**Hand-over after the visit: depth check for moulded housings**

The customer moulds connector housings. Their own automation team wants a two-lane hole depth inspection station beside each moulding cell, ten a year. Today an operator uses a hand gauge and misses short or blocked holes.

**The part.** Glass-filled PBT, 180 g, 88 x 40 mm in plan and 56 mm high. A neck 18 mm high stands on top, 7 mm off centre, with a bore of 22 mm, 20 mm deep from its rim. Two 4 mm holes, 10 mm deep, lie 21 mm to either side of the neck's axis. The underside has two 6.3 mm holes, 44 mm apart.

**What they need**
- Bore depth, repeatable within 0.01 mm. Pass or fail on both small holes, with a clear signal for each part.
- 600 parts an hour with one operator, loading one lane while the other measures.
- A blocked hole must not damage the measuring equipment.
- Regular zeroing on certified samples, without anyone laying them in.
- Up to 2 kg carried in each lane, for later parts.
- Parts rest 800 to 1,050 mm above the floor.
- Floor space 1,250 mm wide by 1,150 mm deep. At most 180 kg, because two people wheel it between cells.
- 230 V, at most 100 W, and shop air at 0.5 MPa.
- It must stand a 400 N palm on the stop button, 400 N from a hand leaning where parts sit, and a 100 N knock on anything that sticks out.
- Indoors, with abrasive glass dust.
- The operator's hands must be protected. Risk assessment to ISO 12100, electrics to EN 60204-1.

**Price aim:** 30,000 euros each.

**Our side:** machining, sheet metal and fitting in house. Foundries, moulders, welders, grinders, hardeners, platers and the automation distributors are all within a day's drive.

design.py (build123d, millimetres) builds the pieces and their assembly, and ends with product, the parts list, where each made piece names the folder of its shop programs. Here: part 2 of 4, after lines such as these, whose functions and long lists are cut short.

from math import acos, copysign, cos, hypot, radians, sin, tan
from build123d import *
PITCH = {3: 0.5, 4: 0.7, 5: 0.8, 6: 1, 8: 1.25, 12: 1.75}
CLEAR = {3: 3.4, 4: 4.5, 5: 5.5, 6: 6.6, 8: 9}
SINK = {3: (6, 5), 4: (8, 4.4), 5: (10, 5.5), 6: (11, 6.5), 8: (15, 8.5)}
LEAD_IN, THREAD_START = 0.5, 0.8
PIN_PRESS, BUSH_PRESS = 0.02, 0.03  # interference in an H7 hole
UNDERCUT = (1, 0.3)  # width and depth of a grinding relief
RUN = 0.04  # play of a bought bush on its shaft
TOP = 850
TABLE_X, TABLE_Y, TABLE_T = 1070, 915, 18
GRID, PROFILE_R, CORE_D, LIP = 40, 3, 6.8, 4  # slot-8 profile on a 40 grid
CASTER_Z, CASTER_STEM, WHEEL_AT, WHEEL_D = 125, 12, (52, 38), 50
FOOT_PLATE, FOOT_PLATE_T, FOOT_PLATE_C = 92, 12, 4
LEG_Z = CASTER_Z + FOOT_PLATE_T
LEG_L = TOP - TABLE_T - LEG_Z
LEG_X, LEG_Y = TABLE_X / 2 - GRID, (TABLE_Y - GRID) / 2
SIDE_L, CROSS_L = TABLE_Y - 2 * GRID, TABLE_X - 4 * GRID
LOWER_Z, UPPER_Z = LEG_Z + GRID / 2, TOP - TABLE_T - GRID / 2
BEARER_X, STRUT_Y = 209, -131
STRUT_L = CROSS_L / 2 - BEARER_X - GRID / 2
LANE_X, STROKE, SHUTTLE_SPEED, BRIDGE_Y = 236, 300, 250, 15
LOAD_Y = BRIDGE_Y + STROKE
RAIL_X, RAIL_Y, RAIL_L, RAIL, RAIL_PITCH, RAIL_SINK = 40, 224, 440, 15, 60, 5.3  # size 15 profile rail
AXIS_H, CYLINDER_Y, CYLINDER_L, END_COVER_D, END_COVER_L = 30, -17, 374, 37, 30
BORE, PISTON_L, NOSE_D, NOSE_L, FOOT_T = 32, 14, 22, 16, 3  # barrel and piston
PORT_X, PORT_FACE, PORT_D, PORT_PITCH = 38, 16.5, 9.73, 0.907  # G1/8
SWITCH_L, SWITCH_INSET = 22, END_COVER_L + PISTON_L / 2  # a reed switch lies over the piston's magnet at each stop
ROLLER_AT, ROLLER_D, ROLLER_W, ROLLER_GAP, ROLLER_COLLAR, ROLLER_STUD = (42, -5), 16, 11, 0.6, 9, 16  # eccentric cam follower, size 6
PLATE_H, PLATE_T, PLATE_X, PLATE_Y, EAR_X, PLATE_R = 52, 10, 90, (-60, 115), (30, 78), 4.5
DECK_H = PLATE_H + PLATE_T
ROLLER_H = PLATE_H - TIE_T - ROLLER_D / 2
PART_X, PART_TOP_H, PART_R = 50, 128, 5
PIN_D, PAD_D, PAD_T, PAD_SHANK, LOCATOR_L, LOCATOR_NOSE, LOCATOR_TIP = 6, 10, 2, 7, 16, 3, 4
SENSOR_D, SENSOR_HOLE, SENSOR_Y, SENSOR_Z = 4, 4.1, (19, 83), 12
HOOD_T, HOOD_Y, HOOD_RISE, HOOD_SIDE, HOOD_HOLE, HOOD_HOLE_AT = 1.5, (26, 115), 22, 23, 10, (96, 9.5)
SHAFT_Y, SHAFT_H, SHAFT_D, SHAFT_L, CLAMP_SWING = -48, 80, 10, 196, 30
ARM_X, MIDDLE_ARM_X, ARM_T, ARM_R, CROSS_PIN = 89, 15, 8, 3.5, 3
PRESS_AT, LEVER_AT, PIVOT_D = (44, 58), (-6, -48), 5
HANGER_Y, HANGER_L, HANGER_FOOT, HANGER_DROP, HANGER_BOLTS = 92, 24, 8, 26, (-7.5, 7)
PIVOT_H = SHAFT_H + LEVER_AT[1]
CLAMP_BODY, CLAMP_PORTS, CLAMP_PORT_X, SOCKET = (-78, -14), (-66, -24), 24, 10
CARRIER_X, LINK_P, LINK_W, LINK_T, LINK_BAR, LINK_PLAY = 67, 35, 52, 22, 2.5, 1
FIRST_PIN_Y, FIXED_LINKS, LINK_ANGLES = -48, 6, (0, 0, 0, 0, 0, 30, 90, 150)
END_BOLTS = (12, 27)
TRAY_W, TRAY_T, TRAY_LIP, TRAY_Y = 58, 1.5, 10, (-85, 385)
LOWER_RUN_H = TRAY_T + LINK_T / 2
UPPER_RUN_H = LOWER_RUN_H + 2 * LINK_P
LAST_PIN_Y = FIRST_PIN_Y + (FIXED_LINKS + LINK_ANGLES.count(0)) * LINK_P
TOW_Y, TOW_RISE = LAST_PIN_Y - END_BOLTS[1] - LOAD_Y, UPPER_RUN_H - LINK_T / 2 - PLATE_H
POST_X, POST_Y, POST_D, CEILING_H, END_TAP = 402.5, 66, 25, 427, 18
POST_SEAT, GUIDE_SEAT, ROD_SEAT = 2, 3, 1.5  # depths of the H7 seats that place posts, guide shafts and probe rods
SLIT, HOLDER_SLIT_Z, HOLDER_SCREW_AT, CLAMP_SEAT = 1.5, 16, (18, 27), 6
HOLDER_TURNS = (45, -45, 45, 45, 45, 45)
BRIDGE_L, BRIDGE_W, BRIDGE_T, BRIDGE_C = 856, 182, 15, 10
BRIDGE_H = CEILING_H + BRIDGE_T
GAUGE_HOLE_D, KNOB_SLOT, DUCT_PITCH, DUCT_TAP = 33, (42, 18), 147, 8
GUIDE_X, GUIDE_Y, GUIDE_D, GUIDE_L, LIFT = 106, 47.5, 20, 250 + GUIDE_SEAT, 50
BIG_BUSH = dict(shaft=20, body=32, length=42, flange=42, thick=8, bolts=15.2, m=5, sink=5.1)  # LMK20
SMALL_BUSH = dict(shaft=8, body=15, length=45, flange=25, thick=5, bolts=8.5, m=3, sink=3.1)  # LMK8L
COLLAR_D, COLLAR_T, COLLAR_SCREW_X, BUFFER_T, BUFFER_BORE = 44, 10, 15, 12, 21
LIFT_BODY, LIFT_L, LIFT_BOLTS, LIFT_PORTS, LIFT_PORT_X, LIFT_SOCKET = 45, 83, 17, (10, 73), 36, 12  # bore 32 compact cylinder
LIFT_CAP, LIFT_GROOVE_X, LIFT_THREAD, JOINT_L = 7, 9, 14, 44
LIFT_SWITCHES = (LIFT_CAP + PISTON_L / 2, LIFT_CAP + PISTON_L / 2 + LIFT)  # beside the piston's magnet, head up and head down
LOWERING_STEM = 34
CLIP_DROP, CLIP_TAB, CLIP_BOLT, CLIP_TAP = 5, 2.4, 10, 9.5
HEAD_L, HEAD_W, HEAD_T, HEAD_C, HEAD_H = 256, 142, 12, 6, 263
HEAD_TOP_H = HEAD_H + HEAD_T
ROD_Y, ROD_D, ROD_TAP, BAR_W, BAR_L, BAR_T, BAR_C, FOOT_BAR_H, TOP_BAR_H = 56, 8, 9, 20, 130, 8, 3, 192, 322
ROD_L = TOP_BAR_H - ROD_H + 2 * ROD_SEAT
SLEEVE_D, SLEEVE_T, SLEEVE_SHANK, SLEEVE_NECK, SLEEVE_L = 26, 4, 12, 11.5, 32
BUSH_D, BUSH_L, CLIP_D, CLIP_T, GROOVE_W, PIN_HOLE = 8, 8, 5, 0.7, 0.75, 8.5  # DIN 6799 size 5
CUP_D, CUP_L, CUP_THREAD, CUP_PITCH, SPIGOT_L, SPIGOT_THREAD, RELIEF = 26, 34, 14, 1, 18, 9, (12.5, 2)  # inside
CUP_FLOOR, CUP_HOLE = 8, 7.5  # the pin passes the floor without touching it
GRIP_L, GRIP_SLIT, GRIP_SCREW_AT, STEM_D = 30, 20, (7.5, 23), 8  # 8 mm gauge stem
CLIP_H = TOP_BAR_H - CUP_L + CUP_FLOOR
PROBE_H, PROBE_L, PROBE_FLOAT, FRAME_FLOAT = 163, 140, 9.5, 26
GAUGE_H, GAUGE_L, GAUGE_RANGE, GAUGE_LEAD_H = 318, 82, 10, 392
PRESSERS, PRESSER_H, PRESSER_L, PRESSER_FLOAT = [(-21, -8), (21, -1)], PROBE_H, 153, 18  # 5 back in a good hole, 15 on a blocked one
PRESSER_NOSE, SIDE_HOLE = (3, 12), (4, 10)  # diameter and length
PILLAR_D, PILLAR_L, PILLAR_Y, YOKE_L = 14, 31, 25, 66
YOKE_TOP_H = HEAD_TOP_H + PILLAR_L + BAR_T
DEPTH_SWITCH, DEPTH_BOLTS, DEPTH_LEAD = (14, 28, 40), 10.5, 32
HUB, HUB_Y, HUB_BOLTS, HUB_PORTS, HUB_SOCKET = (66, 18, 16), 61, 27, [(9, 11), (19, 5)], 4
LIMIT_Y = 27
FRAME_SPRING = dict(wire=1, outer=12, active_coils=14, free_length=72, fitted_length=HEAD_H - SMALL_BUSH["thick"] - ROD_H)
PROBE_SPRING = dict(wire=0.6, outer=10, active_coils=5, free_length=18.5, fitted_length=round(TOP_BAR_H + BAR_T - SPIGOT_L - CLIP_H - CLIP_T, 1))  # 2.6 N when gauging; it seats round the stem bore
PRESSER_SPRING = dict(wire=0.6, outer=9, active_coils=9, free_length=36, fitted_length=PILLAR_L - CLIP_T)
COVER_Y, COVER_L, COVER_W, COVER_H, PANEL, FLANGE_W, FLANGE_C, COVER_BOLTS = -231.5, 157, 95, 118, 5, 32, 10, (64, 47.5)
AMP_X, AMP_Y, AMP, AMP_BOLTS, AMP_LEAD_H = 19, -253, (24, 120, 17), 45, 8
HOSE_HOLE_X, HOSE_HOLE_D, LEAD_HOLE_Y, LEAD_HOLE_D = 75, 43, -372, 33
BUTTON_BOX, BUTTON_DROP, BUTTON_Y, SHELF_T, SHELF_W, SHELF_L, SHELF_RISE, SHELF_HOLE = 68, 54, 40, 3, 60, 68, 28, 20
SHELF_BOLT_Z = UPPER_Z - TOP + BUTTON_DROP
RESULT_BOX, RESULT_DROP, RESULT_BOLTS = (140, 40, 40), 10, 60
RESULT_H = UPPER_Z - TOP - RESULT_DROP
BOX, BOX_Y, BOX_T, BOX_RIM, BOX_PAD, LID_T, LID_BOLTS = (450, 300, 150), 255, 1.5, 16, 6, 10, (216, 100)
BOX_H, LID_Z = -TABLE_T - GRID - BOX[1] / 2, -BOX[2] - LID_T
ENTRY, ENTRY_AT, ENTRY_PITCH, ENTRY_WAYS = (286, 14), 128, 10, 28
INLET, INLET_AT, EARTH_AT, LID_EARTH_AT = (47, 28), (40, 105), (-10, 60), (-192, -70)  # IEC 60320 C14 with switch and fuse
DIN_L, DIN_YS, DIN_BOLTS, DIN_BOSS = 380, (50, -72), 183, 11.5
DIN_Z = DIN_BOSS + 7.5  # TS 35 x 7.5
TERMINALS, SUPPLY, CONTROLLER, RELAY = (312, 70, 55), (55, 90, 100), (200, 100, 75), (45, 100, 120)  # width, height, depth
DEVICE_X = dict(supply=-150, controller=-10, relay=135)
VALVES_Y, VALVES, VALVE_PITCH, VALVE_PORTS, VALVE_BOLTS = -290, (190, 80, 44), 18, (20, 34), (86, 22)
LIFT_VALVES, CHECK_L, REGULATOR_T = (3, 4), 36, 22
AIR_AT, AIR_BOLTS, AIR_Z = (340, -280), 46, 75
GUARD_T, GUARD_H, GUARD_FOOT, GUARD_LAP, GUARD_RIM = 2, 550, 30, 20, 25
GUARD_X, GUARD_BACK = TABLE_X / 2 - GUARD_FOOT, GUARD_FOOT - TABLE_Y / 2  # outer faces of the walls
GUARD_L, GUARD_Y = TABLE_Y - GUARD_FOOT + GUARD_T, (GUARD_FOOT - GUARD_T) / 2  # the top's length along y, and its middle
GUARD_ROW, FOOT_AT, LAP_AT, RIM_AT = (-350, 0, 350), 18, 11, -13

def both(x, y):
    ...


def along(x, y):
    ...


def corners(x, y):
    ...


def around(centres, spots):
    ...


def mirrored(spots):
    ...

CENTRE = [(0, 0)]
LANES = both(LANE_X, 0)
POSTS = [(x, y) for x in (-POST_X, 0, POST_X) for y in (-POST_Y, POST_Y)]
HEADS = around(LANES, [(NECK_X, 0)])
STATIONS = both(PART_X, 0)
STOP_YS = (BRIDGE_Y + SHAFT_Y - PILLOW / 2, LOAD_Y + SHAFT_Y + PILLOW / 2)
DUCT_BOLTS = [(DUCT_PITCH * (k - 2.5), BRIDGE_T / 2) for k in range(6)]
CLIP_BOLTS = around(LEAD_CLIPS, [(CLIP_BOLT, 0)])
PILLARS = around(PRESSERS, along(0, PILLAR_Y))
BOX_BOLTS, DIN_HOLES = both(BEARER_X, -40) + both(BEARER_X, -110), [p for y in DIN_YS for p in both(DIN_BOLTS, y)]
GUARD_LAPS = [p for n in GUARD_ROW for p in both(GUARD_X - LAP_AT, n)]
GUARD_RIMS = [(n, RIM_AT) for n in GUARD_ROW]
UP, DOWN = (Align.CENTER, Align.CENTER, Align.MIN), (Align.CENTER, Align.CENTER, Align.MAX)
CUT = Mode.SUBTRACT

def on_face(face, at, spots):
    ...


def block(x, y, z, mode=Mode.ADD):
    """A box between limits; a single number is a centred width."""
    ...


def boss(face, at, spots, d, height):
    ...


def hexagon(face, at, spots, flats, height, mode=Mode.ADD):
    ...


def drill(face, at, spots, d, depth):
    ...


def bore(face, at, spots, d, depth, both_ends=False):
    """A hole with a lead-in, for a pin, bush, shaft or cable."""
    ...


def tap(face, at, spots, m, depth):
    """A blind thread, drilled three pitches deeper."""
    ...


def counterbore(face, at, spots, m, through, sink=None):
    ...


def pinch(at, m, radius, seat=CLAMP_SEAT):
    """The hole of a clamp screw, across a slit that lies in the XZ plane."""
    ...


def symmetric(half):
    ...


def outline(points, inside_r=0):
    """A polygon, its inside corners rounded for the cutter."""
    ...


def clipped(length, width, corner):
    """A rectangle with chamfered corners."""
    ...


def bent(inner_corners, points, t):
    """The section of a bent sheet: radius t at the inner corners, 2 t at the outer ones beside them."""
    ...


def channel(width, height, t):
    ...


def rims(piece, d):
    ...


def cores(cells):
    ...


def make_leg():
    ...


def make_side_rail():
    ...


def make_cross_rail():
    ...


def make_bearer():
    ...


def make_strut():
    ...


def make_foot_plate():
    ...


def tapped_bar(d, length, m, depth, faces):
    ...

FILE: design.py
def make_bridge_plate():
    guides = around(HEADS, corners(GUIDE_X, GUIDE_Y))
    with BuildPart() as piece:
        extrude(clipped(BRIDGE_L, BRIDGE_W, BRIDGE_C), amount=BRIDGE_T)
        with BuildSketch():
            with Locations(*around(HEADS, both(GUIDE_X + LIFT_PORT_X, 0))):
                SlotOverall(*KNOB_SLOT, rotation=90)
        extrude(amount=BRIDGE_T, mode=CUT)
        bore("+Z", BRIDGE_T, guides, BIG_BUSH["body"] + 0.2, BRIDGE_T)  # the bushes line up on their shafts
        drill("+Z", BRIDGE_T, around(HEADS, STATIONS), GAUGE_HOLE_D, BRIDGE_T)
        counterbore("+Z", BRIDGE_T, POSTS, 8, BRIDGE_T)
        bore("-Z", 0, POSTS, POST_D, POST_SEAT)
        counterbore("+Z", BRIDGE_T, around(around(HEADS, both(GUIDE_X, 0)), corners(LIFT_BOLTS, LIFT_BOLTS)), 6, BRIDGE_T)
        tap("+Z", BRIDGE_T, around(guides, corners(BIG_BUSH["bolts"], BIG_BUSH["bolts"])), 5, 10.5)
        tap("-Y", -BRIDGE_W / 2, DUCT_BOLTS, 4, DUCT_TAP)
        tap("-Z", 0, CLIP_BOLTS, 4, CLIP_TAP)
    return piece.part


def make_ball_bush(shaft, body, length, flange, thick, bolts, m, sink):
    """The flange stands on z = 0 and the body hangs below."""
    with BuildPart() as piece:
        extrude(clipped(flange, flange, flange / 12), amount=thick)
        boss("-Z", 0, CENTRE, body - 0.02, length - thick)
        drill("+Z", thick, CENTRE, shaft + RUN, length)
        counterbore("+Z", thick, corners(bolts, bolts), m, thick, (1.5 * m + 1.5, sink))
    return piece.part


def make_buffer():
    return make_tube(COLLAR_D, BUFFER_BORE, BUFFER_T)


def make_shaft_collar():
    with BuildPart() as piece:
        Cylinder(COLLAR_D / 2, COLLAR_T, align=UP)
        chamfer(rims(piece, COLLAR_D), LEAD_IN)
        bore("-Z", 0, CENTRE, GUIDE_D, COLLAR_T)
        block((0, COLLAR_D), SLIT, (0, COLLAR_T), CUT)
        pinch((COLLAR_SCREW_X, COLLAR_T / 2), 4, COLLAR_D / 2)
    return piece.part


def make_lift_cylinder():
    """Hangs from z = 0, ports toward +x. Each speed controller has a through tee and a knob that points up."""
    with BuildPart() as piece:
        extrude(clipped(LIFT_BODY, LIFT_BODY, 3), amount=-LIFT_L)
        for x, y in corners(LIFT_GROOVE_X, LIFT_BODY / 2):
            block((x - 2, x + 2), (y - 4, y + 4), (-LIFT_L, 0), CUT)
        for drop in LIFT_PORTS:
            hexagon("+X", LIFT_BODY / 2, [(0, -drop)], 14, 6)
            boss("+X", LIFT_BODY / 2, [(0, -drop)], 13, 21)
            boss("+Y", -LIFT_SOCKET, [(LIFT_PORT_X, -drop)], 11, 2 * LIFT_SOCKET)
            boss("+Z", -drop, [(LIFT_PORT_X, 0)], 10, 23)
            drill("+Y", LIFT_SOCKET, [(LIFT_PORT_X, -drop)], 6, 2 * LIFT_SOCKET)
        drill("+Z", 0, corners(LIFT_BOLTS, LIFT_BOLTS), 6, 14)
        drill("+Z", -LIFT_CAP, CENTRE, BORE, LIFT + PISTON_L + 1)
        drill("-Z", -LIFT_L, CENTRE, 16 + RUN, 12)
    return piece.part


LIFT_ROD_END = HEAD_TOP_H + 7 + JOINT_L - 12 - CEILING_H


def make_lift_rod():
    with BuildPart() as piece:
        boss("-Z", -LIFT_CAP, CENTRE, BORE - 2, PISTON_L)
        for z in (2, 9):  # piston seals
            boss("-Z", -LIFT_CAP - z, CENTRE, BORE - RUN, 3)
        boss("-Z", -LIFT_CAP, CENTRE, 16, LIFT_L)
        boss("+Z", LIFT_ROD_END, CENTRE, LIFT_THREAD, 23)  # M14 x 1.5
    return piece.part


def make_lowering_valve():
    """Plugs into the end of a head's lower line. With the air off, its needle lets the head sink slowly for setting."""
    with BuildPart() as piece:
        boss("-Y", 8, CENTRE, 6, LOWERING_STEM)
        boss("-Y", 0, CENTRE, 7.5, LOWERING_STEM)
        boss("-X", 7, [(-LOWERING_STEM, 0)], 12, 25)  # outlet with its silencer
        boss("+Z", 0, [(0, -LOWERING_STEM)], 10, 20)
        hexagon("+Z", 20, [(0, -LOWERING_STEM)], 12, 4)  # lock nut
        boss("+Z", 24, [(0, -LOWERING_STEM)], 8, 8)
    return piece.part


def make_groove_switch():
    with BuildPart() as piece:
        block(4, (-4, 1), SWITCH_L)
    return piece.part


def make_floating_joint():
    with BuildPart() as piece:
        boss("+Z", 6, CENTRE, 31, 24)
        chamfer(rims(piece, 31), 2)
        boss("+Z", 0, CENTRE, 20, 6)
        boss("-Z", 0, CENTRE, LIFT_THREAD, 29)
        hexagon("+Z", 30, CENTRE, 22, JOINT_L - 30)
        drill("+Z", JOINT_L, CENTRE, LIFT_THREAD, 15)
    return piece.part


# Head and probes

def make_head_plate():
    rods = around(STATIONS, along(0, ROD_Y))
    with BuildPart() as piece:
        extrude(clipped(HEAD_L, HEAD_W, HEAD_C), amount=HEAD_T)
        drill("+Z", HEAD_T, corners(GUIDE_X, GUIDE_Y), CLEAR[8], HEAD_T)
        bore("+Z", HEAD_T, corners(GUIDE_X, GUIDE_Y), GUIDE_D, GUIDE_SEAT)
        drill("+Z", HEAD_T, both(GUIDE_X, 0), LIFT_THREAD + 0.5, HEAD_T)
        drill("+Z", HEAD_T, STATIONS, PIN_HOLE, HEAD_T)
        bore("-Z", 0, rods, SMALL_BUSH["body"], HEAD_T)
        bore("+Z", HEAD_T, around(STATIONS, PRESSERS), BUSH_D, HEAD_T)
        drill("+Z", HEAD_T, around(rods, corners(SMALL_BUSH["bolts"], SMALL_BUSH["bolts"])), 3, HEAD_T)
        drill("+Z", HEAD_T, around(STATIONS, PILLARS) + both(HUB_BOLTS, HUB_Y), 4, HEAD_T)
        drill("+Z", HEAD_T, around(STATIONS, along(0, LIMIT_Y)), 5, HEAD_T)
    return piece.part


def probe_bar(outside, inside, middle):
    with BuildPart() as piece:
        extrude(clipped(BAR_W, BAR_L, BAR_C), amount=BAR_T)
        counterbore(outside, BAR_T * (outside == "+Z"), along(0, ROD_Y), 4, BAR_T)
        bore(outside, BAR_T * (outside == "+Z"), CENTRE, middle, BAR_T)
        bore(inside, BAR_T * (inside == "+Z"), along(0, ROD_Y), ROD_D, ROD_SEAT)
    return piece.part


def make_top_bar():
    return probe_bar("+Z", "-Z", CUP_THREAD + 0.2)


def make_foot_bar():
    return probe_bar("-Z", "+Z", SLEEVE_SHANK)


def make_probe_rod():
    return tapped_bar(ROD_D, ROD_L, 4, ROD_TAP, ["+Z", "-Z"])


def make_reference_sleeve():
    """Both of the pin's bushes sit in its one ground bore, and are pressed in over a sizing mandrel."""
    shank, neck, relief = (SLEEVE_SHANK + BUSH_PRESS) / 2, SLEEVE_NECK / 2, SLEEVE_SHANK / 2 - UNDERCUT[1]
    with BuildPart() as piece:
        revolve(Plane.XZ * outline([(0, -SLEEVE_T), (SLEEVE_D / 2, -SLEEVE_T), (SLEEVE_D / 2, 0), (relief, 0), (relief, UNDERCUT[0]), (shank, UNDERCUT[0]),
                                    (shank, BAR_T), (neck, BAR_T + 1), (neck, SLEEVE_L - LEAD_IN), (neck - LEAD_IN, SLEEVE_L), (0, SLEEVE_L)]), Axis.Z)
        bore("-Z", -SLEEVE_T, CENTRE, BUSH_D, SLEEVE_L + SLEEVE_T, True)
    return piece.part


PROBE_GROOVES = [CLIP_H - PROBE_H, TOP_BAR_H - CUP_L - PROBE_FLOAT - CLIP_T - PROBE_H]  # the clips stop on the two faces of the body's floor
PRESSER_GROOVES = [HEAD_TOP_H - PRESSER_H, HEAD_H - PRESSER_FLOAT - CLIP_T - PRESSER_H]


def grooved_pin(length, grooves, nose=None):
    with BuildPart() as piece:
        Cylinder(PIN_D / 2, length, align=UP)
        if nose:
            drill("-Z", 0, CENTRE, PIN_D, nose[1])
            boss("+Z", 0, CENTRE, *nose)
            chamfer(piece.edges().sort_by(Axis.Z)[0], LEAD_IN)
        chamfer(rims(piece, PIN_D), LEAD_IN)
        for z in grooves:
            drill("-Z", z, CENTRE, PIN_D, GROOVE_W)
            boss("+Z", z, CENTRE, CLIP_D, GROOVE_W)
    return piece.part


def make_probe_pin():
    return grooved_pin(PROBE_L, PROBE_GROOVES)


def make_presser_pin():
    """Its nose stands on the floor of a hole beside the neck, and its upper end works a depth switch."""
    return grooved_pin(PRESSER_L, PRESSER_GROOVES, PRESSER_NOSE)


def make_probe_body():
    """Hangs from z = 0; it houses the pin's spring, and its floor is the pin's stop both ways."""
    with BuildPart() as piece:
        Cylinder(CUP_D / 2, CUP_L, align=DOWN)
        chamfer(rims(piece, CUP_D), LEAD_IN)
        drill("-Z", -CUP_L, CENTRE, CUP_HOLE, CUP_L)
        drill("+Z", 0, CENTRE, CUP_THREAD - CUP_PITCH, CUP_L - CUP_FLOOR)
        drill("+Z", 0, CENTRE, CUP_THREAD, CUP_THREAD)
    return piece.part


def make_gauge_holder():
    with BuildPart() as piece:
        boss("-Z", 0, CENTRE, CUP_THREAD, SPIGOT_L)
        chamfer(piece.edges().sort_by(Axis.Z)[0], THREAD_START)
        drill("-Z", SPIGOT_THREAD - SPIGOT_L, CENTRE, CUP_THREAD, RELIEF[1])
        boss("+Z", SPIGOT_THREAD - SPIGOT_L, CENTRE, *RELIEF)
        boss("+Z", 0, CENTRE, CUP_D, GRIP_L)
        chamfer(piece.edges().sort_by(Axis.Z)[-1], LEAD_IN)
        bore("+Z", GRIP_L, CENTRE, STEM_D, GRIP_L + SPIGOT_L)
        block(CUP_D, SLIT, (GRIP_L - GRIP_SLIT, GRIP_L), CUT)
        pinch(GRIP_SCREW_AT, 4, CUP_D / 2)
    return piece.part


def make_gauge():
    with BuildPart() as piece:
        boss("+Z", 0, CENTRE, STEM_D, GAUGE_L)
        boss("-Z", GAUGE_L, CENTRE, 13, 36)
        boss("+Y", 0, [(0, GAUGE_LEAD_H - GAUGE_H)], 8, SOCKET + 4)
        drill("-Z", 0, CENTRE, 4 + RUN, 24)
        drill("-Z", 24, CENTRE, 6, GAUGE_RANGE + 6)
    return piece.part


def make_gauge_plunger():
    tip = PROBE_H + PROBE_L - GAUGE_H
    with BuildPart() as piece:
        boss("+Z", tip, CENTRE, 4, 24 - tip)
        boss("+Z", 24, CENTRE, 6 - RUN, 6)
    return piece.part


def make_pillar():
    return make_tube(PILLAR_D, CLEAR[4], PILLAR_L)


def make_presser_yoke():
    with BuildPart() as piece:
        extrude(clipped(PILLAR_D, YOKE_L, BAR_C), amount=BAR_T)
        counterbore("+Z", BAR_T, along(0, PILLAR_Y), 4, BAR_T)
        bore("+Z", BAR_T, CENTRE, BUSH_D, BAR_T)
        drill("+Z", BAR_T, along(0, DEPTH_BOLTS), CLEAR[3], BAR_T)
    return piece.part


def make_depth_switch():
    """Stands over a pin's upper end, and is on while that lies in the window taught on the master."""
    width, length, height = DEPTH_SWITCH
    with BuildPart() as piece:
        extrude(clipped(width, length, BAR_C), amount=height)
        drill("-Z", 0, CENTRE, PIN_D + 1, PRESSER_FLOAT + 6)
        drill("-Z", 0, along(0, DEPTH_BOLTS), 3, 8)
        boss("+Y", length / 2, [(0, DEPTH_LEAD)], 5, 2)
    return piece.part


def make_sensor_hub():
    """Gathers a head's four depth switches into one lead."""
    length, width, height = HUB
    with BuildPart() as piece:
        extrude(clipped(length, width, 2), amount=height)
        boss("-Y", -width / 2, mirrored(HUB_PORTS), 8, HUB_SOCKET)
        boss("+Z", height, CENTRE, 8, HUB_SOCKET)
        counterbore("+Z", height, both(HUB_BOLTS, 0), 4, height)
    return piece.part


def coil(wire, outer, fitted_length, **_):
    return make_tube(outer, outer - 2 * wire, fitted_length)


def make_frame_spring():
    return coil(**FRAME_SPRING)


def make_probe_spring():
    return coil(**PROBE_SPRING)


def make_presser_spring():
    return coil(**PRESSER_SPRING)


# Amplifier cover and buttons

def make_cover_side():
    with BuildPart() as piece:
        Box(COVER_H, COVER_L, PANEL, align=UP)
    return piece.part


def make_cover_top():
    with BuildPart() as piece:
        Box(COVER_W - 2 * PANEL, COVER_L, PANEL, align=UP)
    return piece.part


def make_cover_flange():
    with BuildPart() as piece:
        block((0, FLANGE_W), COVER_L, (0, PANEL))
        chamfer(piece.edges().filter_by(Axis.Z).group_by(Axis.X)[-1], FLANGE_C)
        drill("+Z", PANEL, along(COVER_BOLTS[0] - COVER_W / 2, COVER_BOLTS[1]), CLEAR[5], PANEL)
    return piece.part


def make_amplifier():
    width, length, height = AMP
    with BuildPart() as piece:
        extrude(clipped(width, length, 3), amount=height)
        block(width - 8, 44, (height - 1, height), CUT)  # display
        boss("+Z", height, along(0, 31), 10, 3)  # keys
        boss("-Y", -length / 2, [(0, AMP_LEAD_H)], 12, 5)
        boss("+Y", length / 2, both(5, AMP_LEAD_H), 8, 5)
        counterbore("+Z", height, along(0, AMP_BOLTS), 4, height)
    return piece.part


def make_button_shelf():
    t = SHELF_T
    with BuildPart() as piece:
        extrude(Plane.YZ * bent([(t, 0)], [(0, -t), (SHELF_L, -t), (SHELF_L, 0), (t, 0), (t, SHELF_RISE), (0, SHELF_RISE)], t), amount=SHELF_W / 2, both=True)
        drill("+Y", t, both(GRID / 2, SHELF_BOLT_Z), CLEAR[5], t)
        drill("+Z", 0, both(GRID / 2, BUTTON_Y), CLEAR[4], t)
        drill("+Z", 0, [(0, BUTTON_Y)], SHELF_HOLE, t)
    return piece.part


def make_button_box():
    with BuildPart() as piece:
        with BuildSketch():
            RectangleRounded(BUTTON_BOX, BUTTON_BOX, 5)
        extrude(amount=BUTTON_DROP)
        drill("+Z", BUTTON_DROP, corners(26, 26), 8, 3)
        boss("+Z", BUTTON_DROP, CENTRE, 30, 13)
        drill("+Z", BUTTON_DROP + 13, CENTRE, 24, 8)
        hexagon("-Z", 0, CENTRE, 15, SOCKET)
        drill("-Z", 0, both(GRID / 2, 0), 4, 10)
    return piece.part


def make_mushroom():
    with BuildPart() as piece:
        boss("+Z", 29, CENTRE, 40, 9)
        fillet(piece.edges().sort_by(Axis.Z)[-1], 4)
        boss("+Z", 5, CENTRE, 24, 24)
        boss("+Z", 21, CENTRE, 31, 8)
    return piece.part


def make_result_box():
    """Its back lies on the front rail. A red and green lamp stands in line with each part."""
    length, width, height = RESULT_BOX
    with BuildPart() as piece:
        block(length, (0, width), (-height, 0))
        fillet(piece.edges().filter_by(Axis.Z).group_by(Axis.Y)[-1], 5)
        block(length, (0, SHELF_T), (0, 2 * RESULT_DROP))
        drill("+Y", SHELF_T, both(RESULT_BOLTS, RESULT_DROP), CLEAR[5], SHELF_T)
        boss("+Z", 0, both(PART_X, 23), 22, 4)  # lamps
        boss("+Z", 0, both(14, 23), 16, 3)  # zero and reset buttons
        drill("+Y", width, around([(0, -height / 2)], CENTRE + corners(4, 4)), 3, 3)  # buzzer
        hexagon("-Z", -height, [(0, width / 2)], 15, SOCKET)
    return piece.part


# Guard

def make_side_panel():
    """x = 0 is the wall's outer face, +x outward. The top lies on its upper lap."""
    t = GUARD_T
    section = [(GUARD_FOOT, 0), (-t, 0), (-t, GUARD_H - t), (-GUARD_LAP, GUARD_H - t), (-GUARD_LAP, GUARD_H), (0, GUARD_H), (0, t), (GUARD_FOOT, t)]
    with BuildPart() as piece:
        extrude(Plane.XZ * bent([section[2], section[6]], section, t), amount=GUARD_L / 2 - 2 * t - 0.5, both=True)  # clears the back panel by 0.5
        drill("+Z", t, [(FOOT_AT, n) for n in GUARD_ROW], CLEAR[5], t)
        drill("+Z", GUARD_H, [(-LAP_AT, n) for n in GUARD_ROW], CLEAR[4], t)
    return piece.part


def make_back_panel():
    """Drawn like a side panel, but it ends under the bend of the top and is screwed to the top's rim."""
    t, height = GUARD_T, GUARD_H - 2 * GUARD_T
    section = [(GUARD_FOOT, 0), (-t, 0), (-t, height), (0, height), (0, t), (GUARD_FOOT, t)]
    with BuildPart() as piece:
        extrude(Plane.XZ * bent([section[4]], section, t), amount=GUARD_X, both=True)
        drill("+Z", t, [(FOOT_AT, n) for n in GUARD_ROW], CLEAR[5], t)
        drill("+X", 0, [(n, GUARD_H + RIM_AT) for n in GUARD_ROW], CLEAR[4], t)
    return piece.part


def make_top_panel():
    """Its underside is at z = 0, and its front and rear rims are folded down."""
    with BuildPart() as piece:
        section = Plane((0, 0, GUARD_T), (0, 1, 0), (-1, 0, 0)) * channel(GUARD_L, GUARD_RIM, GUARD_T)
        extrude(section, amount=GUARD_X, both=True)
        drill("+Z", GUARD_T, GUARD_LAPS, CLEAR[4], GUARD_T)
        drill("-Y", -GUARD_L / 2, GUARD_RIMS, CLEAR[4], GUARD_T)
    return piece.part


# Under the table: each is drawn with its mounting face, or the box's back, at 0 on the axis it faces along

def make_control_box():
    """Hangs upright from the bearers, y up, and opens to the operator. The rim round its opening takes the lid's gasket."""
    (length, height, depth), t = BOX, BOX_T
    with BuildPart() as piece:
        with BuildSketch():
            RectangleRounded(length, height, t)
        extrude(amount=-depth)
        block(length - 2 * t, height - 2 * t, (t - depth, -t), CUT)
        block(length - 2 * BOX_RIM, height - 2 * BOX_RIM, (-depth, t - depth), CUT)
        boss("-Y", height / 2, BOX_BOLTS, 20, BOX_PAD)
        drill("+Y", height / 2, BOX_BOLTS, CLEAR[6], BOX_PAD)
        boss("-Z", 0, DIN_HOLES, 12, DIN_BOSS)
        drill("-Z", -DIN_BOSS, DIN_HOLES, 5, 9)
        boss("+Z", -depth, corners(*LID_BOLTS), 12, 10)
        drill("-Z", -depth, corners(*LID_BOLTS), 5, 8)
        block(ENTRY[0], (ENTRY_AT - ENTRY[1] / 2, ENTRY_AT + ENTRY[1] / 2), (-t, 0), CUT)
        with on_face("-X", -length / 2, [(INLET_AT[0], -INLET_AT[1])]):
            Box(*INLET, t, align=DOWN, mode=CUT)
        drill("-X", -length / 2, [(EARTH_AT[0], -EARTH_AT[1])], CLEAR[4], t)
    return piece.part


def make_box_lid():
    """Its folded edge is filled with a foamed gasket."""
    length, height, depth = BOX
    with BuildPart() as piece:
        with BuildSketch(Plane.XY.offset(-depth)):
            RectangleRounded(length - 4, height - 4, 3)
        extrude(amount=-LID_T)
        block(length - 2 * BOX_RIM, height - 2 * BOX_RIM, (LID_Z + BOX_T, -depth), CUT)
        drill("-Z", LID_Z, corners(*LID_BOLTS), CLEAR[5], LID_T)
        drill("-Z", LID_Z, [LID_EARTH_AT], CLEAR[4], BOX_T)
    return piece.part


def make_din_rail():
    with BuildPart() as piece:
        extrude(Plane.YZ * outline(symmetric([(13.5, 0), (13.5, -6.5), (17.5, -6.5), (17.5, -7.5), (12.5, -7.5), (12.5, -1)])), amount=DIN_L / 2, both=True)
        drill("+Z", 0, both(DIN_BOLTS, 0), CLEAR[5], 1)
    return piece.part


def make_din_device(length, width, depth):
    """A housing with stepped terminal rows, and two barbs that snap behind the rail's lips."""
    with BuildPart() as piece:
        block(length, width, (12 - depth, 3))
        block(length, width / 2, (-depth, 0))
        block(length, 35, (0, 1), CUT)
        block(length, 34, (0, 3), CUT)
    return piece.part


def entry_x(way):
    return ENTRY_PITCH * (way - (ENTRY_WAYS - 1) / 2)


def make_entry_strip():
    with BuildPart() as piece:
        block(ENTRY[0] + 8, (-4, 0), ENTRY[1] + 8)
        block(ENTRY[0], (0, BOX_T), ENTRY[1])
        block(ENTRY[0], (BOX_T, 4), ENTRY[1] + 1.2)
        drill("+Y", 4, [(entry_x(k), 0) for k in range(ENTRY_WAYS)], 7, 8)
    return piece.part


def make_mains_inlet():
    with BuildPart() as piece:
        block((-3, 0), INLET[0] + 4, INLET[1] + 4)
        block((0, 20), *INLET)
        block((BOX_T, 5), 10, INLET[1] + 1)
        block((-3, 13), (-21, -5), 24, CUT)
        boss("-X", 13, [(-11, -7), (-11, 7), (-15, 0)], 3, 12)
        block((-4, 0), (-3, 5), 24)  # fuse drawer
        block((-7, 0), (8, 21), 19)  # rocker
    return piece.part


def valve_x(station):
    return VALVE_PITCH * (station - 3.5)


def make_valve_manifold():
    length, width, depth = VALVES
    with BuildPart() as piece:
        block(length, width, (-4, 0))
        block(length - 32, width, (-depth, 0))
        for k in range(8):
            block((valve_x(k) - 8, valve_x(k) + 8), width - 6, (-depth - 24 - REGULATOR_T * (k not in LIFT_VALVES), -depth))  # all but the heads' valves sit on a regulator
            if k not in LIFT_VALVES:
                boss("+Y", width / 2, [(valve_x(k), -z) for z in VALVE_PORTS], 11, SOCKET)
        boss("+X", length / 2 - 16, [(0, -28)], 14, SOCKET)  # supply
        boss("-X", 16 - length / 2, [(0, -28)], 16, SOCKET)  # multi-pole plug
        boss("-Y", -width / 2, both(66, -24), 14, 22)  # silencers
        drill("+Z", 0, corners(*VALVE_BOLTS), CLEAR[5], 4)
    return piece.part


def make_check_valve():
    """Sits on both ports of a head's valve and shuts both lines when that vents. Each line pilots the other; the button bleeds them."""
    with BuildPart() as piece:
        block(VALVE_PITCH - 2, (0, CHECK_L), (-VALVES[2], -10))
        boss("+Y", CHECK_L, [(0, -z) for z in VALVE_PORTS], 11, SOCKET)
        boss("-Z", -VALVES[2], [(0, CHECK_L / 2)], 8, 4)
    return piece.part


def make_air_unit():
    """From +x: coupling, shut-off valve, filter-regulator with gauge, dump valve, pressure switch."""
    with BuildPart() as piece:
        block(36, 2 * AIR_BOLTS + 16, (-4, 0))
        block(36, (16, 20), (-AIR_Z, 0))
        block(150, 40, (-AIR_Z - 20, 20 - AIR_Z))
        boss("+Z", 20 - AIR_Z, CENTRE, 28, 40)
        boss("-Z", -AIR_Z - 20, CENTRE, 36, 60)
        boss("-Y", -20, [(0, -AIR_Z)], 38, 16)
        boss("-Y", -20, [(54, -AIR_Z)], 26, 20)
        block((-52, -26), 30, (-AIR_Z - 55, -AIR_Z))
        block((-73, -57), 20, (-AIR_Z - 45, -AIR_Z))
        boss("+X", -75 - SOCKET, [(0, -AIR_Z)], 14, 185)
        drill("+Z", 0, along(0, AIR_BOLTS), CLEAR[5], 4)
    return piece.part


# Standard parts

def make_tube(outer, inner, length):
    with BuildPart() as piece:
        with BuildSketch():
            Circle(outer / 2)
            Circle(inner / 2, mode=CUT)
        extrude(amount=length)
    return piece.part


def make_cap_screw(m, length):
    head, key = {3: (5.5, 2.5), 4: (7, 3), 5: (8.5, 4), 6: (10, 5), 8: (13, 6)}[m]
    with BuildPart() as piece:
        boss("+Z", 0, CENTRE, head, m)
        boss("-Z", 0, CENTRE, m, length)
        hexagon("-Z", m, CENTRE, key, 0.55 * m, CUT)
    return piece.part


def make_button_screw(m, length):
    r, key = {4: (3.8, 2.5), 5: (4.75, 3), 8: (7, 5)}[m]
    with BuildPart() as piece:
        revolve(Plane.XZ * outline([(0, 0), (r, 0), (r, 0.08 * m), (0.85 * r, 0.28 * m), (0.45 * r, 0.55 * m), (0, 0.55 * m)]), Axis.Z)
        boss("-Z", 0, CENTRE, m, length)
        hexagon("-Z", 0.55 * m, CENTRE, key, 0.3 * m, CUT)
    return piece.part


def make_set_screw(m, length):
    with BuildPart() as piece:
        boss("-Z", 0, CENTRE, m, length)
        hexagon("-Z", 0, CENTRE, m / 2, m / 2, CUT)
    return piece.part


def make_nut(m, flats, height):
    with BuildPart() as piece:
        hexagon("+Z", 0, CENTRE, flats, height)
        drill("+Z", height, CENTRE, m, height)
    return piece.part


def make_flange_nut():
    with BuildPart() as piece:
        boss("+Z", 0, CENTRE, 14, 1.5)
        hexagon("+Z", 0, CENTRE, 10, 6)
        drill("-Z", 0, CENTRE, 6, 6)
    return piece.part


def make_lock_nut():
    with BuildPart() as piece:
        hexagon("+Z", 0, CENTRE, 7, 3.2)
        boss("+Z", 0, CENTRE, 6.6, 5)
        drill("-Z", 0, CENTRE, 4, 5)
    return piece.part


def make_plug(d):
    with BuildPart() as piece:
        boss("-Z", 0, CENTRE, d, 8)
        boss("+Z", 0, CENTRE, d + 1.5, 5)
    return piece.part


def make_cable_clip(d):
    """Hangs from z = 0, round a line that runs along y."""
    with BuildPart() as piece:
        boss("+Y", -5, [(0, -CLIP_DROP)], d + CLIP_TAB, 10)
        block((0, CLIP_BOLT + 5), 10, (-CLIP_TAB, 0))
        drill("+Y", 5, [(0, -CLIP_DROP)], d, 10)
        drill("+Z", 0, [(CLIP_BOLT, 0)], CLEAR[4], CLIP_TAB)
    return piece.part


def make_dowel(d, length):
    with BuildPart() as piece:
        Cylinder(d / 2, length, align=UP)
        chamfer(rims(piece, d), d / 10)
    return piece.part


def make_clip():
    with BuildPart() as piece:
        boss("+Z", 0, CENTRE, 11, CLIP_T)
        drill("-Z", 0, CENTRE, CLIP_D, CLIP_T)
        block((0, 6), 4.1, (0, CLIP_T), CUT)
    return piece.part


def make_set_collar():
    with BuildPart() as piece:
        boss("+Z", 0, CENTRE, 16, 8)
        drill("-Z", 0, CENTRE, ROD_D + RUN, 8)
        drill("+X", 8, [(0, 4)], 4, 8)
    return piece.part


def make_standoff():
    with BuildPart() as piece:
        hexagon("+Z", 0, CENTRE, 7, HOOD_RISE)
        boss("-Z", 0, CENTRE, 4, 8)
        drill("+Z", HOOD_RISE, CENTRE, 4, 9)
    return piece.part


# Placing. A frame is where a group stands; each copy is named after its piece and counted.
COUNT = {}
TURN = {"+Z": Rot(0, 0, 0), "-Z": Rot(180, 0, 0), "+X": Rot(0, 90, 0), "-X": Rot(0, -90, 0), "+Y": Rot(-90, 0, 0), "-Y": Rot(90, 0, 0)}
SIDES = (-1, 1)


def at(spots, level=0, face="+Z"):
    """Places on a face, their z the way that it looks."""
    axis = "XYZ".index(face[1])
    return [Pos(*s[:axis], level, *s[axis:]) * TURN[face] for s in spots]


def within(*levels):
    """Every place of each level inside every place of the level before."""
    places = [Location()]
    for level in levels:
        places = [a * b for a in places for b in (level if isinstance(level, list) else [level])]
    return places


def copies(name, piece, *levels):
    places = within(*levels)
    COUNT[name] = len(places)
    return [place * piece for place in places]


def outward(x, y, z):
    """A left and a right place, each with its +x away from the middle."""
    return [Pos(-x, y, z) * Rot(0, 0, 180), Pos(x, y, z)]


def ends(length, cells):
    return at(cores(cells), length / 2 + LIP) + at(cores(cells), -length / 2 - LIP, "-Z")


def seat(level, m):
    return level - SINK[m][1]

def carrier_pins():
    """y and height of each pin of a carrier, from its fixed end."""
    pins = [(FIRST_PIN_Y, LOWER_RUN_H)]
    for angle in (0,) * FIXED_LINKS + LINK_ANGLES:
        pins.append((pins[-1][0] + LINK_P * cos(radians(angle)), pins[-1][1] + LINK_P * sin(radians(angle))))
    return pins


def share(k, n, *names):
    """The copies of these pieces that belong to the k-th of n like groups."""
    return [f"{name}-{i + 1}" for name in names for i in range(k * COUNT[name] // n, (k + 1) * COUNT[name] // n)]


def every(*names):
    return share(0, 1, *names)


def joined(small, large, how):
    """Each copy of a piece, joined to the copy of the other that carries it."""
    return [[f"{small}-{i + 1}", f"{large}-{i * COUNT[large] // COUNT[small] + 1}", how] for i in range(COUNT[small])]


WAYS = {"+X": [1, 0, 0], "-X": [-1, 0, 0], "+Y": [0, 1, 0], "-Y": [0, -1, 0], "+Z": [0, 0, 1], "-Z": [0, 0, -1]}


def put(names, way="+Z", travel=60):
    return {"put": names, "from": WAYS[way] if isinstance(way, str) else way, "travel": travel}


def from_both(names, axis, travel=30, run=1):
    """Two steps for copies that lie, run by run, on the minus and on the plus side."""
    return [put([n for i, n in enumerate(names) if i // run % 2 == k], sign + axis, travel) for k, sign in enumerate("-+")]


def group(name, steps, way="+Z", travel=100):
    return [{"group": name, "steps": steps}, put(["@" + name], way, travel)]


def thread(male, d, start, end, pitch=None):
    return {"male": male, "d": d, "pitch": pitch or PITCH[d], "from": list(start), "to": list(end)}


def cable(d, finish, *way):
    """A hose or lead through corners (x, y, height), rounded to 3.3 diameters. A name says which body carries the corners after it."""
    body, marks = "frame", []
    for item in way:
        if isinstance(item, str):
            body = item
        else:
            marks.append((body, Vector(item) + Vector(0, 0, TOP)))
    heading = [(b - a).normalized() for (_, a), (_, b) in zip(marks, marks[1:])]
    through = [(*marks[0], heading[0])]
    for (body, corner), before, after in zip(marks[1:], heading, heading[1:]):
        reach = 3.3 * d * tan(acos(min(before.dot(after), 1)) / 2)
        through += [(body, corner - before * reach, before)] + [(body, corner + after * reach, after)] * (reach > 0.01)
    through.append((*marks[-1], heading[-1]))
    return {"d": d, "finish": finish, "through": [[body, [round(v, 2) for v in p], [round(v, 4) for v in w]] for body, p, w in through]}


def travel(lane, way, meanwhile):
    """A shuttle's stroke in (1) or out (-1). Its carrier rolls on by a link in every two pitches; links 1 and 5 find their own angles."""
    marks = [0, *range(LINK_P, STROKE, 2 * LINK_P), STROKE][::way]
    steps = []
    for last, gone in zip(marks, marks[1:]):
        move = {f"{lane} shuttle": -gone}
        for n in (2, 3, 4, 6, 7, 8):
            drawn, now = (60 * max(0, min(1, 2 - abs(n - 7.5 + s / (2 * LINK_P + LINK_PLAY)))) for s in (0, gone))
            move[f"{lane} link {n}"] = now - drawn
        for name, (start, end) in meanwhile.items():
            move[name] = start + (end - start) * abs(gone - marks[0]) / STROKE
        steps.append({"move": move, "seconds": abs(gone - last) / SHUTTLE_SPEED, "steady": True})
    return steps


# Hoses and leads
HOSE, LEAD = "#80868c plastic", "#5a5a5a plastic"
ENTRY_H, WIRE_DEPTH = BOX_H + ENTRY_AT, DIN_Z + 26
GAUGE_LOOP = [(45, GAUGE_LEAD_H), (60, 345), (104, 345), (104, CEILING_H - CLIP_DROP)]  # y and height: slack for the head's stroke
LANE_NAMES = ("left", "right")


def in_box(x, y, depth=WIRE_DEPTH):
    return x, BOX_Y + depth, BOX_H + y


def to_terminal(way, *before):
    """From under the table, through the entry strip and down to the terminals."""
    return [*before, (entry_x(way), BOX_Y - 20, ENTRY_H), in_box(entry_x(way), ENTRY_AT), in_box(entry_x(way), DIN_YS[0] + TERMINALS[1] / 2)]


def from_above(way, x, y, dip=ENTRY_H):
    """From a point above (x, y) to the terminals."""
    return to_terminal(way, (x, y, dip), (entry_x(way), BOX_Y - 60, ENTRY_H))


def from_front(way, n, *start):
    """From under the front rail, past the side of the control box, to the terminals."""
    beside, behind = copysign(BOX[0] / 2 + 12 + 6 * n, entry_x(way)), BOX_Y - 40 - 6 * n
    return to_terminal(way, *start, (beside, LEG_Y, start[-1][2]), (beside, behind, ENTRY_H), (entry_x(way), behind, ENTRY_H))


def from_valve(station, port, x, y):
    """Under the table, from a valve's port to the point below (x, y)."""
    start, h = VALVES_Y + VALVES[1] / 2 + CHECK_L * (station in LIFT_VALVES) + SOCKET, -TABLE_T - VALVE_PORTS[port]
    return [(valve_x(station), start, h), (valve_x(station), start + 25, h), (x, y, h)]


def through_carrier(lane, x):
    """From the fixed end to the moving end, with a point in each link that rolls."""
    way = [(x, FIRST_PIN_Y, LOWER_RUN_H)]
    for k, (y, h) in enumerate(carrier_pins()[FIXED_LINKS:-1]):
        way += [f"{lane} link {k + 1}", (x, y, h)]
    return way + [f"{lane} shuttle", (x, LAST_PIN_Y, UPPER_RUN_H)]


def lane_lines(k):
    side, lane, lines = SIDES[k], LANE_NAMES[k], []
    lane_x, head_x = LANES[k][0], HEADS[k][0]
    hole_x, carrier_x = side * HOSE_HOLE_X, side * CARRIER_X
    valves = [(0, 1, 2, 3), (7, 6, 5, 4)][k]  # shuttle, front clamp, rear clamp, lift
    ways = [(3, 4, 5, 6, 14, 15, 10, 16, 1), (23, 22, 21, 20, 17, 18, 11, 19, 25)][k]  # two shuttle switches, two presence sensors, two head switches, amplifier, hub, result box

    # Shuttle cylinder: two hoses and two switch leads
    port_x, switch_x = lane_x - side * PORT_X, lane_x - side * 24
    for port, end in enumerate(SIDES):
        x, y = hole_x + side * 9, STRUT_Y - 7 - 3.5 * end
        cover_y = CYLINDER_Y - CYLINDER_L / 2 - end * (CYLINDER_L - END_COVER_L) / 2
        lines.append(cable(6, HOSE, *from_valve(valves[0], port, x, y), (x, y, 10), (port_x, y, 10), (port_x, cover_y + 36 * end, AXIS_H), (port_x, cover_y + 2 * SOCKET * end, AXIS_H)))
        x, y = hole_x + side * 15, STRUT_Y + 4 - 2 * end
        switch_y = CYLINDER_Y - CYLINDER_L / 2 - end * (CYLINDER_L / 2 - SWITCH_INSET - SWITCH_L / 2)
        lines.append(cable(3, LEAD, (switch_x, switch_y, AXIS_H), (switch_x, switch_y + 8 * end, AXIS_H), (switch_x, y, 4), (x, y, 4), *from_above(ways[port], x, y)))

    # Clamp cylinders: a pair of hoses to the inner cylinder of each fixture, and on from its tees to the outer one
    inner, outer = (lane_x + s * side * (ARM_X + CLAMP_PORT_X) for s in SIDES)
    for f, (place, y0) in enumerate((("front", LOAD_Y), ("rear", BRIDGE_Y))):
        near, far = (f"{lane} {place} cylinder {n}" for n in (2 - k, 1 + k))
        for port, port_y in enumerate(CLAMP_PORTS):
            tee, x = y0 + HANGER_Y + port_y, carrier_x + side * (3 - 6 * (2 * f + port))
            hole = (hole_x + side * (2 - 5 * (2 * f + port)), STRUT_Y + 8)
            if place == "front":
                turn, h = y0 - 36 - 6 * port, PIVOT_H + 11 * port
                drop = [(x, turn, UPPER_RUN_H), (inner, turn, h)] + [(inner, tee - 34, h), near, (inner, tee - 16, PIVOT_H)] * port
            else:
                h = DECK_H + 6 - 6 * port
                drop = [(x, LOAD_Y - 55, UPPER_RUN_H), (inner, LOAD_Y - 150, h), (inner, tee - 25, h), near, (inner, tee - 25, PIVOT_H)]
            lines.append(cable(4, HOSE, *from_valve(valves[1 + f], port, *hole), (*hole, LOWER_RUN_H), (x, TRAY_Y[0] - 5, LOWER_RUN_H),
                               *through_carrier(lane, x), *drop, near, (inner, tee - SOCKET, PIVOT_H)))
            edge, dip, over = y0 + PLATE_Y[1] + 7 - 4 * port, PIVOT_H - 9 * (1 - port), PLATE_H - 2 + 4 * f
            half = [(tee + SOCKET, PIVOT_H)] + [(tee + 15, PIVOT_H), (tee + 29, dip)] * (1 - port) + [(edge - 24 * (1 - f), dip)]
            across = [(lane_x + s * side * ARM_X, edge, over) for s in SIDES]
            lines.append(cable(4, HOSE, near, *[(inner, *p) for p in half], f"{lane} shuttle", *across, far, *[(outer, *p) for p in half[::-1]]))

    # Presence sensors: through the cover's grommet and the carrier
    for n, s in enumerate(SIDES):
        x, y, h = lane_x + s * side * PART_X, LOAD_Y + HOOD_HOLE_AT[0] + 1.5 * s, DECK_H + HOOD_HOLE_AT[1]
        beside, track, hole = lane_x - side * (113 + 4 * n), carrier_x + side * (15 - 6 * n), (hole_x + side * (11 - 4 * n), STRUT_Y + 12)
        carrier = through_carrier(lane, track)
        lines.append(cable(2.5, LEAD, *from_above(ways[2 + n], *hole)[::-1], (*hole, LOWER_RUN_H), (track, TRAY_Y[0] - 5, LOWER_RUN_H), *carrier,
                           (track, LOAD_Y - 24 - 4 * n, UPPER_RUN_H), (beside, LOAD_Y - 24 - 4 * n, UPPER_RUN_H), (beside, y, h),
                           (lane_x - side * 75, y, h), (x, y, DECK_H + SENSOR_Z), (x, LOAD_Y + SENSOR_Y[1], DECK_H + SENSOR_Z)))

    # Bridge: its lines run down the front of the rear middle post
    def riser(row, n):
        across = 6.4 * (2 * k + n - 1.5) / 2 ** 0.5
        return 14 + 5 * row + across, BRIDGE_Y - POST_Y + 14 + 5 * row - across

    inner, outer = (head_x + s * side * (GUIDE_X + LIFT_PORT_X) for s in SIDES)
    high, low = (CEILING_H - drop for drop in LIFT_PORTS)
    for port, h in enumerate((high, low)):
        (x, y), hole = riser(2, port), (HOSE_HOLE_X - 9 + 7 * k, STRUT_Y - 12 + 7 * port)
        lines.append(cable(6, HOSE, *from_valve(valves[3], port, *hole), (*hole, 44 + 7 * port), (x, y, 44 + 7 * port), (x, y, h - 7 * k), (inner, y, h), (inner, BRIDGE_Y - LIFT_SOCKET, h)))
        lines.append(cable(6, HOSE, (inner, BRIDGE_Y + LIFT_SOCKET, h), (inner, 92, h), (outer, 92, h), (outer, BRIDGE_Y + LIFT_SOCKET, h)))
    for n, drop in enumerate(LIFT_SWITCHES):
        (x, y), hole, h = riser(1, n), (HOSE_HOLE_X - 14 + 4 * (2 * k + n), STRUT_Y + 2), CEILING_H - drop
        start, run = head_x - side * (GUIDE_X + LIFT_GROOVE_X), h - 3 * (1 - n)
        lines.append(cable(2.5, LEAD, (start, BRIDGE_Y + LIFT_BODY / 2 + 1, h), (start, 48, h), (x, 48, run), (x, y, run), (x, y, 38), (*hole, 38), *from_above(ways[4 + n], *hole)))
    for n, (station_x, _) in enumerate(STATIONS):
        (x, y), gauge_x, socket_x, h = riser(0, n), head_x + station_x, side * AMP_X + 10 * n - 5, CEILING_H - CLIP_DROP
        lines.append(cable(4, LEAD, f"{lane} frame {n + 1}", (gauge_x, BRIDGE_Y + SOCKET + 4, GAUGE_LEAD_H), *[(gauge_x, *p) for p in GAUGE_LOOP[:2]], "frame", *[(gauge_x, *p) for p in GAUGE_LOOP[2:]], (gauge_x, 42, h),
                           (x, 42, h - 8 * n), (x, y, h - 8 * n), (x, y, 60), (x + 16, y - 30, 60), (socket_x, COVER_Y + COVER_L / 2, AMP_LEAD_H), (socket_x, AMP_Y + AMP[1] / 2 + 5, AMP_LEAD_H)))

    # Depth switches: short leads to the hub, which moves with them, and one lead on to the bridge
    socket_y, run_y = BRIDGE_Y + HUB_Y - HUB[1] / 2 - HUB_SOCKET, BRIDGE_Y + 38
    for x, y in around(STATIONS, PRESSERS):
        port_x, port_z = HUB_PORTS[abs(x) > PART_X]
        port_x, port_h, lead_h = head_x + copysign(port_x, x), HEAD_TOP_H + port_z, YOKE_TOP_H + DEPTH_LEAD
        lines.append(cable(2.5, LEAD, f"{lane} head", (head_x + x, BRIDGE_Y + y + DEPTH_SWITCH[1] / 2 + 2, lead_h), (head_x + x, run_y, lead_h), (head_x + x, run_y, port_h),
                           (port_x, run_y, port_h), (port_x, socket_y, port_h)))
    (x, y), hole, top, h = riser(3, 0), (HOSE_HOLE_X + 3 + 5 * k, STRUT_Y + 2), HEAD_TOP_H + HUB[2] + HUB_SOCKET, CEILING_H - CLIP_DROP
    lines.append(cable(4, LEAD, f"{lane} head", (head_x, BRIDGE_Y + HUB_Y, top), (head_x, BRIDGE_Y + HUB_Y, top + 25), (head_x, BRIDGE_Y, top + 25), (head_x, BRIDGE_Y, top + 85),
                       "frame", (head_x, GAUGE_LOOP[-1][0], top + 85), (head_x, *GAUGE_LOOP[-1]), (head_x, 42, h), (head_x - side * 40, 42, h - 18), (x, 42, h - 18), (x, y, h - 18), (x, y, 32), (*hole, 32), *from_above(ways[7], *hole)))

    # Result box and amplifier to controller
    y, h = TABLE_Y / 2 + RESULT_BOX[1] / 2, RESULT_H - RESULT_BOX[2] - SOCKET
    lines.append(cable(5, LEAD, *from_front(ways[8], 0, (lane_x, y, h), (lane_x, y, h - 18))))
    tail = AMP_Y - AMP[1] / 2 - 5
    lines.append(cable(6, HOSE, (side * AMP_X, tail, AMP_LEAD_H), (side * AMP_X, tail - 24, AMP_LEAD_H), (side * 4, LEAD_HOLE_Y - 5, AMP_LEAD_H),
                       (side * 4, LEAD_HOLE_Y - 5, -100), *from_above(ways[6], side * 4, VALVES_Y + 60, -100)))
    return lines


def supply_lines():
    lines, y, h = [], TABLE_Y / 2 + BUTTON_Y, -BUTTON_DROP - SOCKET
    for x, way, n, under_rail in ((-LEG_X, 0, 1, -400), (0, 26, 1, 40), (LEG_X, 27, 2, 400)):  # button boxes
        lines.append(cable(5, LEAD, *from_front(way, n, (x, y, h), (x, y, h - 24), (under_rail, LEG_Y, h))))
    (air_x, air_y), air_h, end_x, end_h = AIR_AT, -TABLE_T - AIR_Z, VALVES[0] / 2 - 16 + SOCKET, -TABLE_T - 28
    lines.append(cable(8, HOSE, (air_x - 75 - SOCKET, air_y, air_h), (180, air_y, air_h), (115, VALVES_Y, end_h), (end_x, VALVES_Y, end_h)))
    lines.append(cable(6, LEAD, (-end_x, VALVES_Y, end_h), (-125, VALVES_Y, end_h), *from_above(7, -125, STRUT_Y + 40)))
    for x, drop, way in ((air_x - 39, 55, 8), (air_x - 65, 45, 12)):  # dump valve, pressure switch
        lines.append(cable(4, LEAD, (x, air_y, air_h - drop), (x, air_y, air_h - drop - 16), *from_above(way, entry_x(way) + 40, STRUT_Y + 40, -100)))

    # In the control box: mains runs down the left wall and enters the supply from below
    wall, foot, sill = -BOX[0] / 2, DIN_YS[1] - SUPPLY[1] / 2, DIN_YS[0] - TERMINALS[1] / 2
    (inlet_y, inlet_depth), stud = INLET_AT, (wall + 12, *EARTH_AT)

    def wire(d, finish, *way):
        lines.append(cable(d, finish, *[in_box(*p) for p in way]))

    for s, colour in zip(SIDES, ("brown plastic", "blue plastic")):
        x, depth = DEVICE_X["supply"] + 9 * s, inlet_depth - 7 + 3 * s
        wire(2.5, colour, (wall + 20, inlet_y - 11, depth), (wall + 32, inlet_y - 11, depth), (wall + 32, foot - 14, depth), (x, foot - 14, depth), (x, foot, depth))
    for way in ([(wall + 20, inlet_y - 15, inlet_depth + 6), (wall + 38, inlet_y - 15, inlet_depth + 6), (wall + 38, *EARTH_AT)],
                [(DEVICE_X["supply"] - 20, foot, EARTH_AT[1]), (DEVICE_X["supply"] - 20, foot - 14, EARTH_AT[1]), (wall + 24, foot - 14, EARTH_AT[1]), (wall + 24, *EARTH_AT)],
                [(entry_x(0) - 15, sill, WIRE_DEPTH), (entry_x(0) - 15, EARTH_AT[0], WIRE_DEPTH)],
                [(*LID_EARTH_AT, -LID_Z - 12), (*LID_EARTH_AT, 120), (wall + 16, -130, 120), (wall + 16, -130, 75), (wall + 28, EARTH_AT[0], 75)]):
        wire(2.5, "green plastic", *way, stud)
    for d, colour, x, device in ((2.5, "red plastic", DEVICE_X["supply"] + 8, SUPPLY), (2.5, "black plastic", DEVICE_X["supply"] + 18, SUPPLY), (8, LEAD, DEVICE_X["controller"] - 50, CONTROLLER),
                                 (8, LEAD, DEVICE_X["controller"] + 50, CONTROLLER), (6, LEAD, DEVICE_X["relay"], RELAY)):
        wire(d, colour, (x, DIN_YS[1] + device[1] / 2), (x, sill))
    return lines


if __name__ == "__main__":
    table = Pos(0, 0, TOP)
    under = Pos(0, 0, TOP - TABLE_T)
    feet = at(corners((TABLE_X - FOOT_PLATE) / 2, (TABLE_Y - FOOT_PLATE) / 2))
    side_rails = at(both(LEG_X, LOWER_Z) + both(LEG_X, UPPER_Z), 0, "+Y")
    cross_rails = at(both(LEG_Y, LOWER_Z) + both(LEG_Y, UPPER_Z), 0, "+X")
    bearers = at(both(BEARER_X, UPPER_Z), 0, "+Y")
    struts = within(at(both((CROSS_L - STRUT_L) / 2, STRUT_Y), UPPER_Z), TURN["+X"])
    lanes = at(LANES, TOP)
    rails = within(lanes, at(both(RAIL_X, RAIL_Y)))
    cylinders = [lane * Pos(0, CYLINDER_Y, AXIS_H) * Rot(0, roll, 0) for lane, roll in zip(lanes, (0, 180))]
    cylinder_feet = within(lanes, [Pos(0, CYLINDER_Y), Pos(0, CYLINDER_Y - CYLINDER_L) * Rot(0, 0, 180)])
    stops = within(lanes, [Pos(0, STOP_YS[0]), Pos(0, STOP_YS[1]) * Rot(0, 0, 180)])
    roller_brackets = within(lanes, outward(*ROLLER_AT, 0))
    rollers = within(roller_brackets, at([(0, ROLLER_H)], 0, "+X"))
    fronts, rears = within(lanes, Pos(0, LOAD_Y)), within(lanes, Pos(0, BRIDGE_Y))
    fixtures = [fronts[0], rears[0], fronts[1], rears[1]]
    decks, front_decks = within(fixtures, Pos(Z=DECK_H)), within(fronts, Pos(Z=DECK_H))
    shafts = within(fixtures, Pos(0, SHAFT_Y, SHAFT_H))
    twin_pads = within(shafts, Pos(MIDDLE_ARM_X - ARM_T / 2, *PRESS_AT))
    pivots = within(fixtures, [Pos(-ARM_X, HANGER_Y, PIVOT_H) * Rot(0, 180, 0), Pos(ARM_X, HANGER_Y, PIVOT_H)])
    outer_pivots = (0, 2, 5, 7)  # the cylinders at which the clamp air ends
    carriers = at(both(CARRIER_X, 0), TOP)
    links = [Pos(0, y, h) * Rot(angle, 0, 0) for (y, h), angle in zip(carrier_pins(), (0,) * FIXED_LINKS + LINK_ANGLES + (180,))]
    tows = [front * Pos(0, TOW_Y, PLATE_H) * Rot(0, 0, turn) for front, turn in zip(fronts, (0, 180))]
    tow_ends = within(tows, Pos(LANE_X - CARRIER_X, 0, TOW_RISE), at(both(END_BOLTS[0], 0)))
    posts = within(Pos(0, BRIDGE_Y, TOP), at(POSTS))
    holders = [post * Rot(0, 0, turn) for post, turn in zip(posts, HOLDER_TURNS)]
    bridge = Pos(0, BRIDGE_Y, TOP + CEILING_H)
    heads = within(Pos(0, BRIDGE_Y, TOP), at(HEADS))
    guides = within(heads, at(corners(GUIDE_X, GUIDE_Y)))
    collars = within(guides, Pos(Z=BRIDGE_H + BIG_BUSH["thick"] + BUFFER_T + LIFT) * Rot(0, 0, 180))
    lifts = within(heads, outward(GUIDE_X, 0, 0))
    line_ends = [head * Pos(side * (GUIDE_X + LIFT_PORT_X), -LIFT_SOCKET, CEILING_H) for head, side in zip(heads, SIDES)]
    stations = within(heads, at(STATIONS))
    rods = within(stations, at(along(0, ROD_Y)))
    rod_bushes = within(rods, at(CENTRE, HEAD_H, "-Z"))
    rod_collars = within(stations, Rot(0, 0, 90), outward(ROD_Y, 0, HEAD_H + SMALL_BUSH["length"] - SMALL_BUSH["thick"]))
    pressers = within(stations, at(PRESSERS))
    cover = Pos(0, COVER_Y, TOP)
    guard = Pos(0, GUARD_Y, TOP)
    guard_top = guard * Pos(Z=GUARD_H)
    shelves = at([(x, TABLE_Y / 2) for x in (-LEG_X, 0, LEG_X)], TOP - BUTTON_DROP)
    shelf_bolts = within(shelves, at(both(GRID / 2, SHELF_BOLT_Z), 0, "+Y"))
    results = at(around([(0, TABLE_Y / 2)], LANES), TOP + RESULT_H)
    result_bolts = within(results, at(both(RESULT_BOLTS, RESULT_DROP), 0, "+Y"))
    box = Pos(0, BOX_Y, TOP + BOX_H) * TURN["-Y"]
    box_bolts = at([(x, BOX_Y - z) for x, z in BOX_BOLTS], UPPER_Z - GRID / 2, "-Z")
    devices = box * Pos(0, DIN_YS[1], -DIN_Z)
    earths = within(box, at([(EARTH_AT[0], -EARTH_AT[1])], -BOX[0] / 2, "+X") + at([LID_EARTH_AT], LID_Z))

    assembly = Compound(children=[
        *copies("Leg", make_leg(), at(corners(LEG_X, LEG_Y), LEG_Z + LEG_L / 2)),  # Leg
        *copies("Side rail", make_side_rail(), side_rails),  # Side rail
        *copies("Cross rail", make_cross_rail(), cross_rails),  # Cross rail
        *copies("Bearer", make_bearer(), bearers),  # Bearer
        *copies("Strut", make_strut(), struts),  # Strut
        *copies("Side rail screw", make_button_screw(8, 20), side_rails, ends(SIDE_L, 2)),  # Side rail screw
        *copies("Cross rail screw", make_button_screw(8, 20), cross_rails, ends(CROSS_L, 1)),  # Cross rail screw
        *copies("Bearer screw", make_button_screw(8, 20), bearers, ends(SIDE_L, 1)),  # Bearer screw
        *copies("Strut screw", make_button_screw(8, 20), struts, ends(STRUT_L, 1)),  # Strut screw
        *copies("Foot plate", make_foot_plate(), [foot * Pos(Z=CASTER_Z) * Rot(0, 0, turn) for foot, turn in zip(feet, (0, 90, 270, 180))]),  # Foot plate
        *copies("Foot plate screw", make_cap_screw(8, 16), at(around(corners(LEG_X, LEG_Y), cores(2)), CASTER_Z + SINK[8][1], "-Z")),  # Foot plate screw
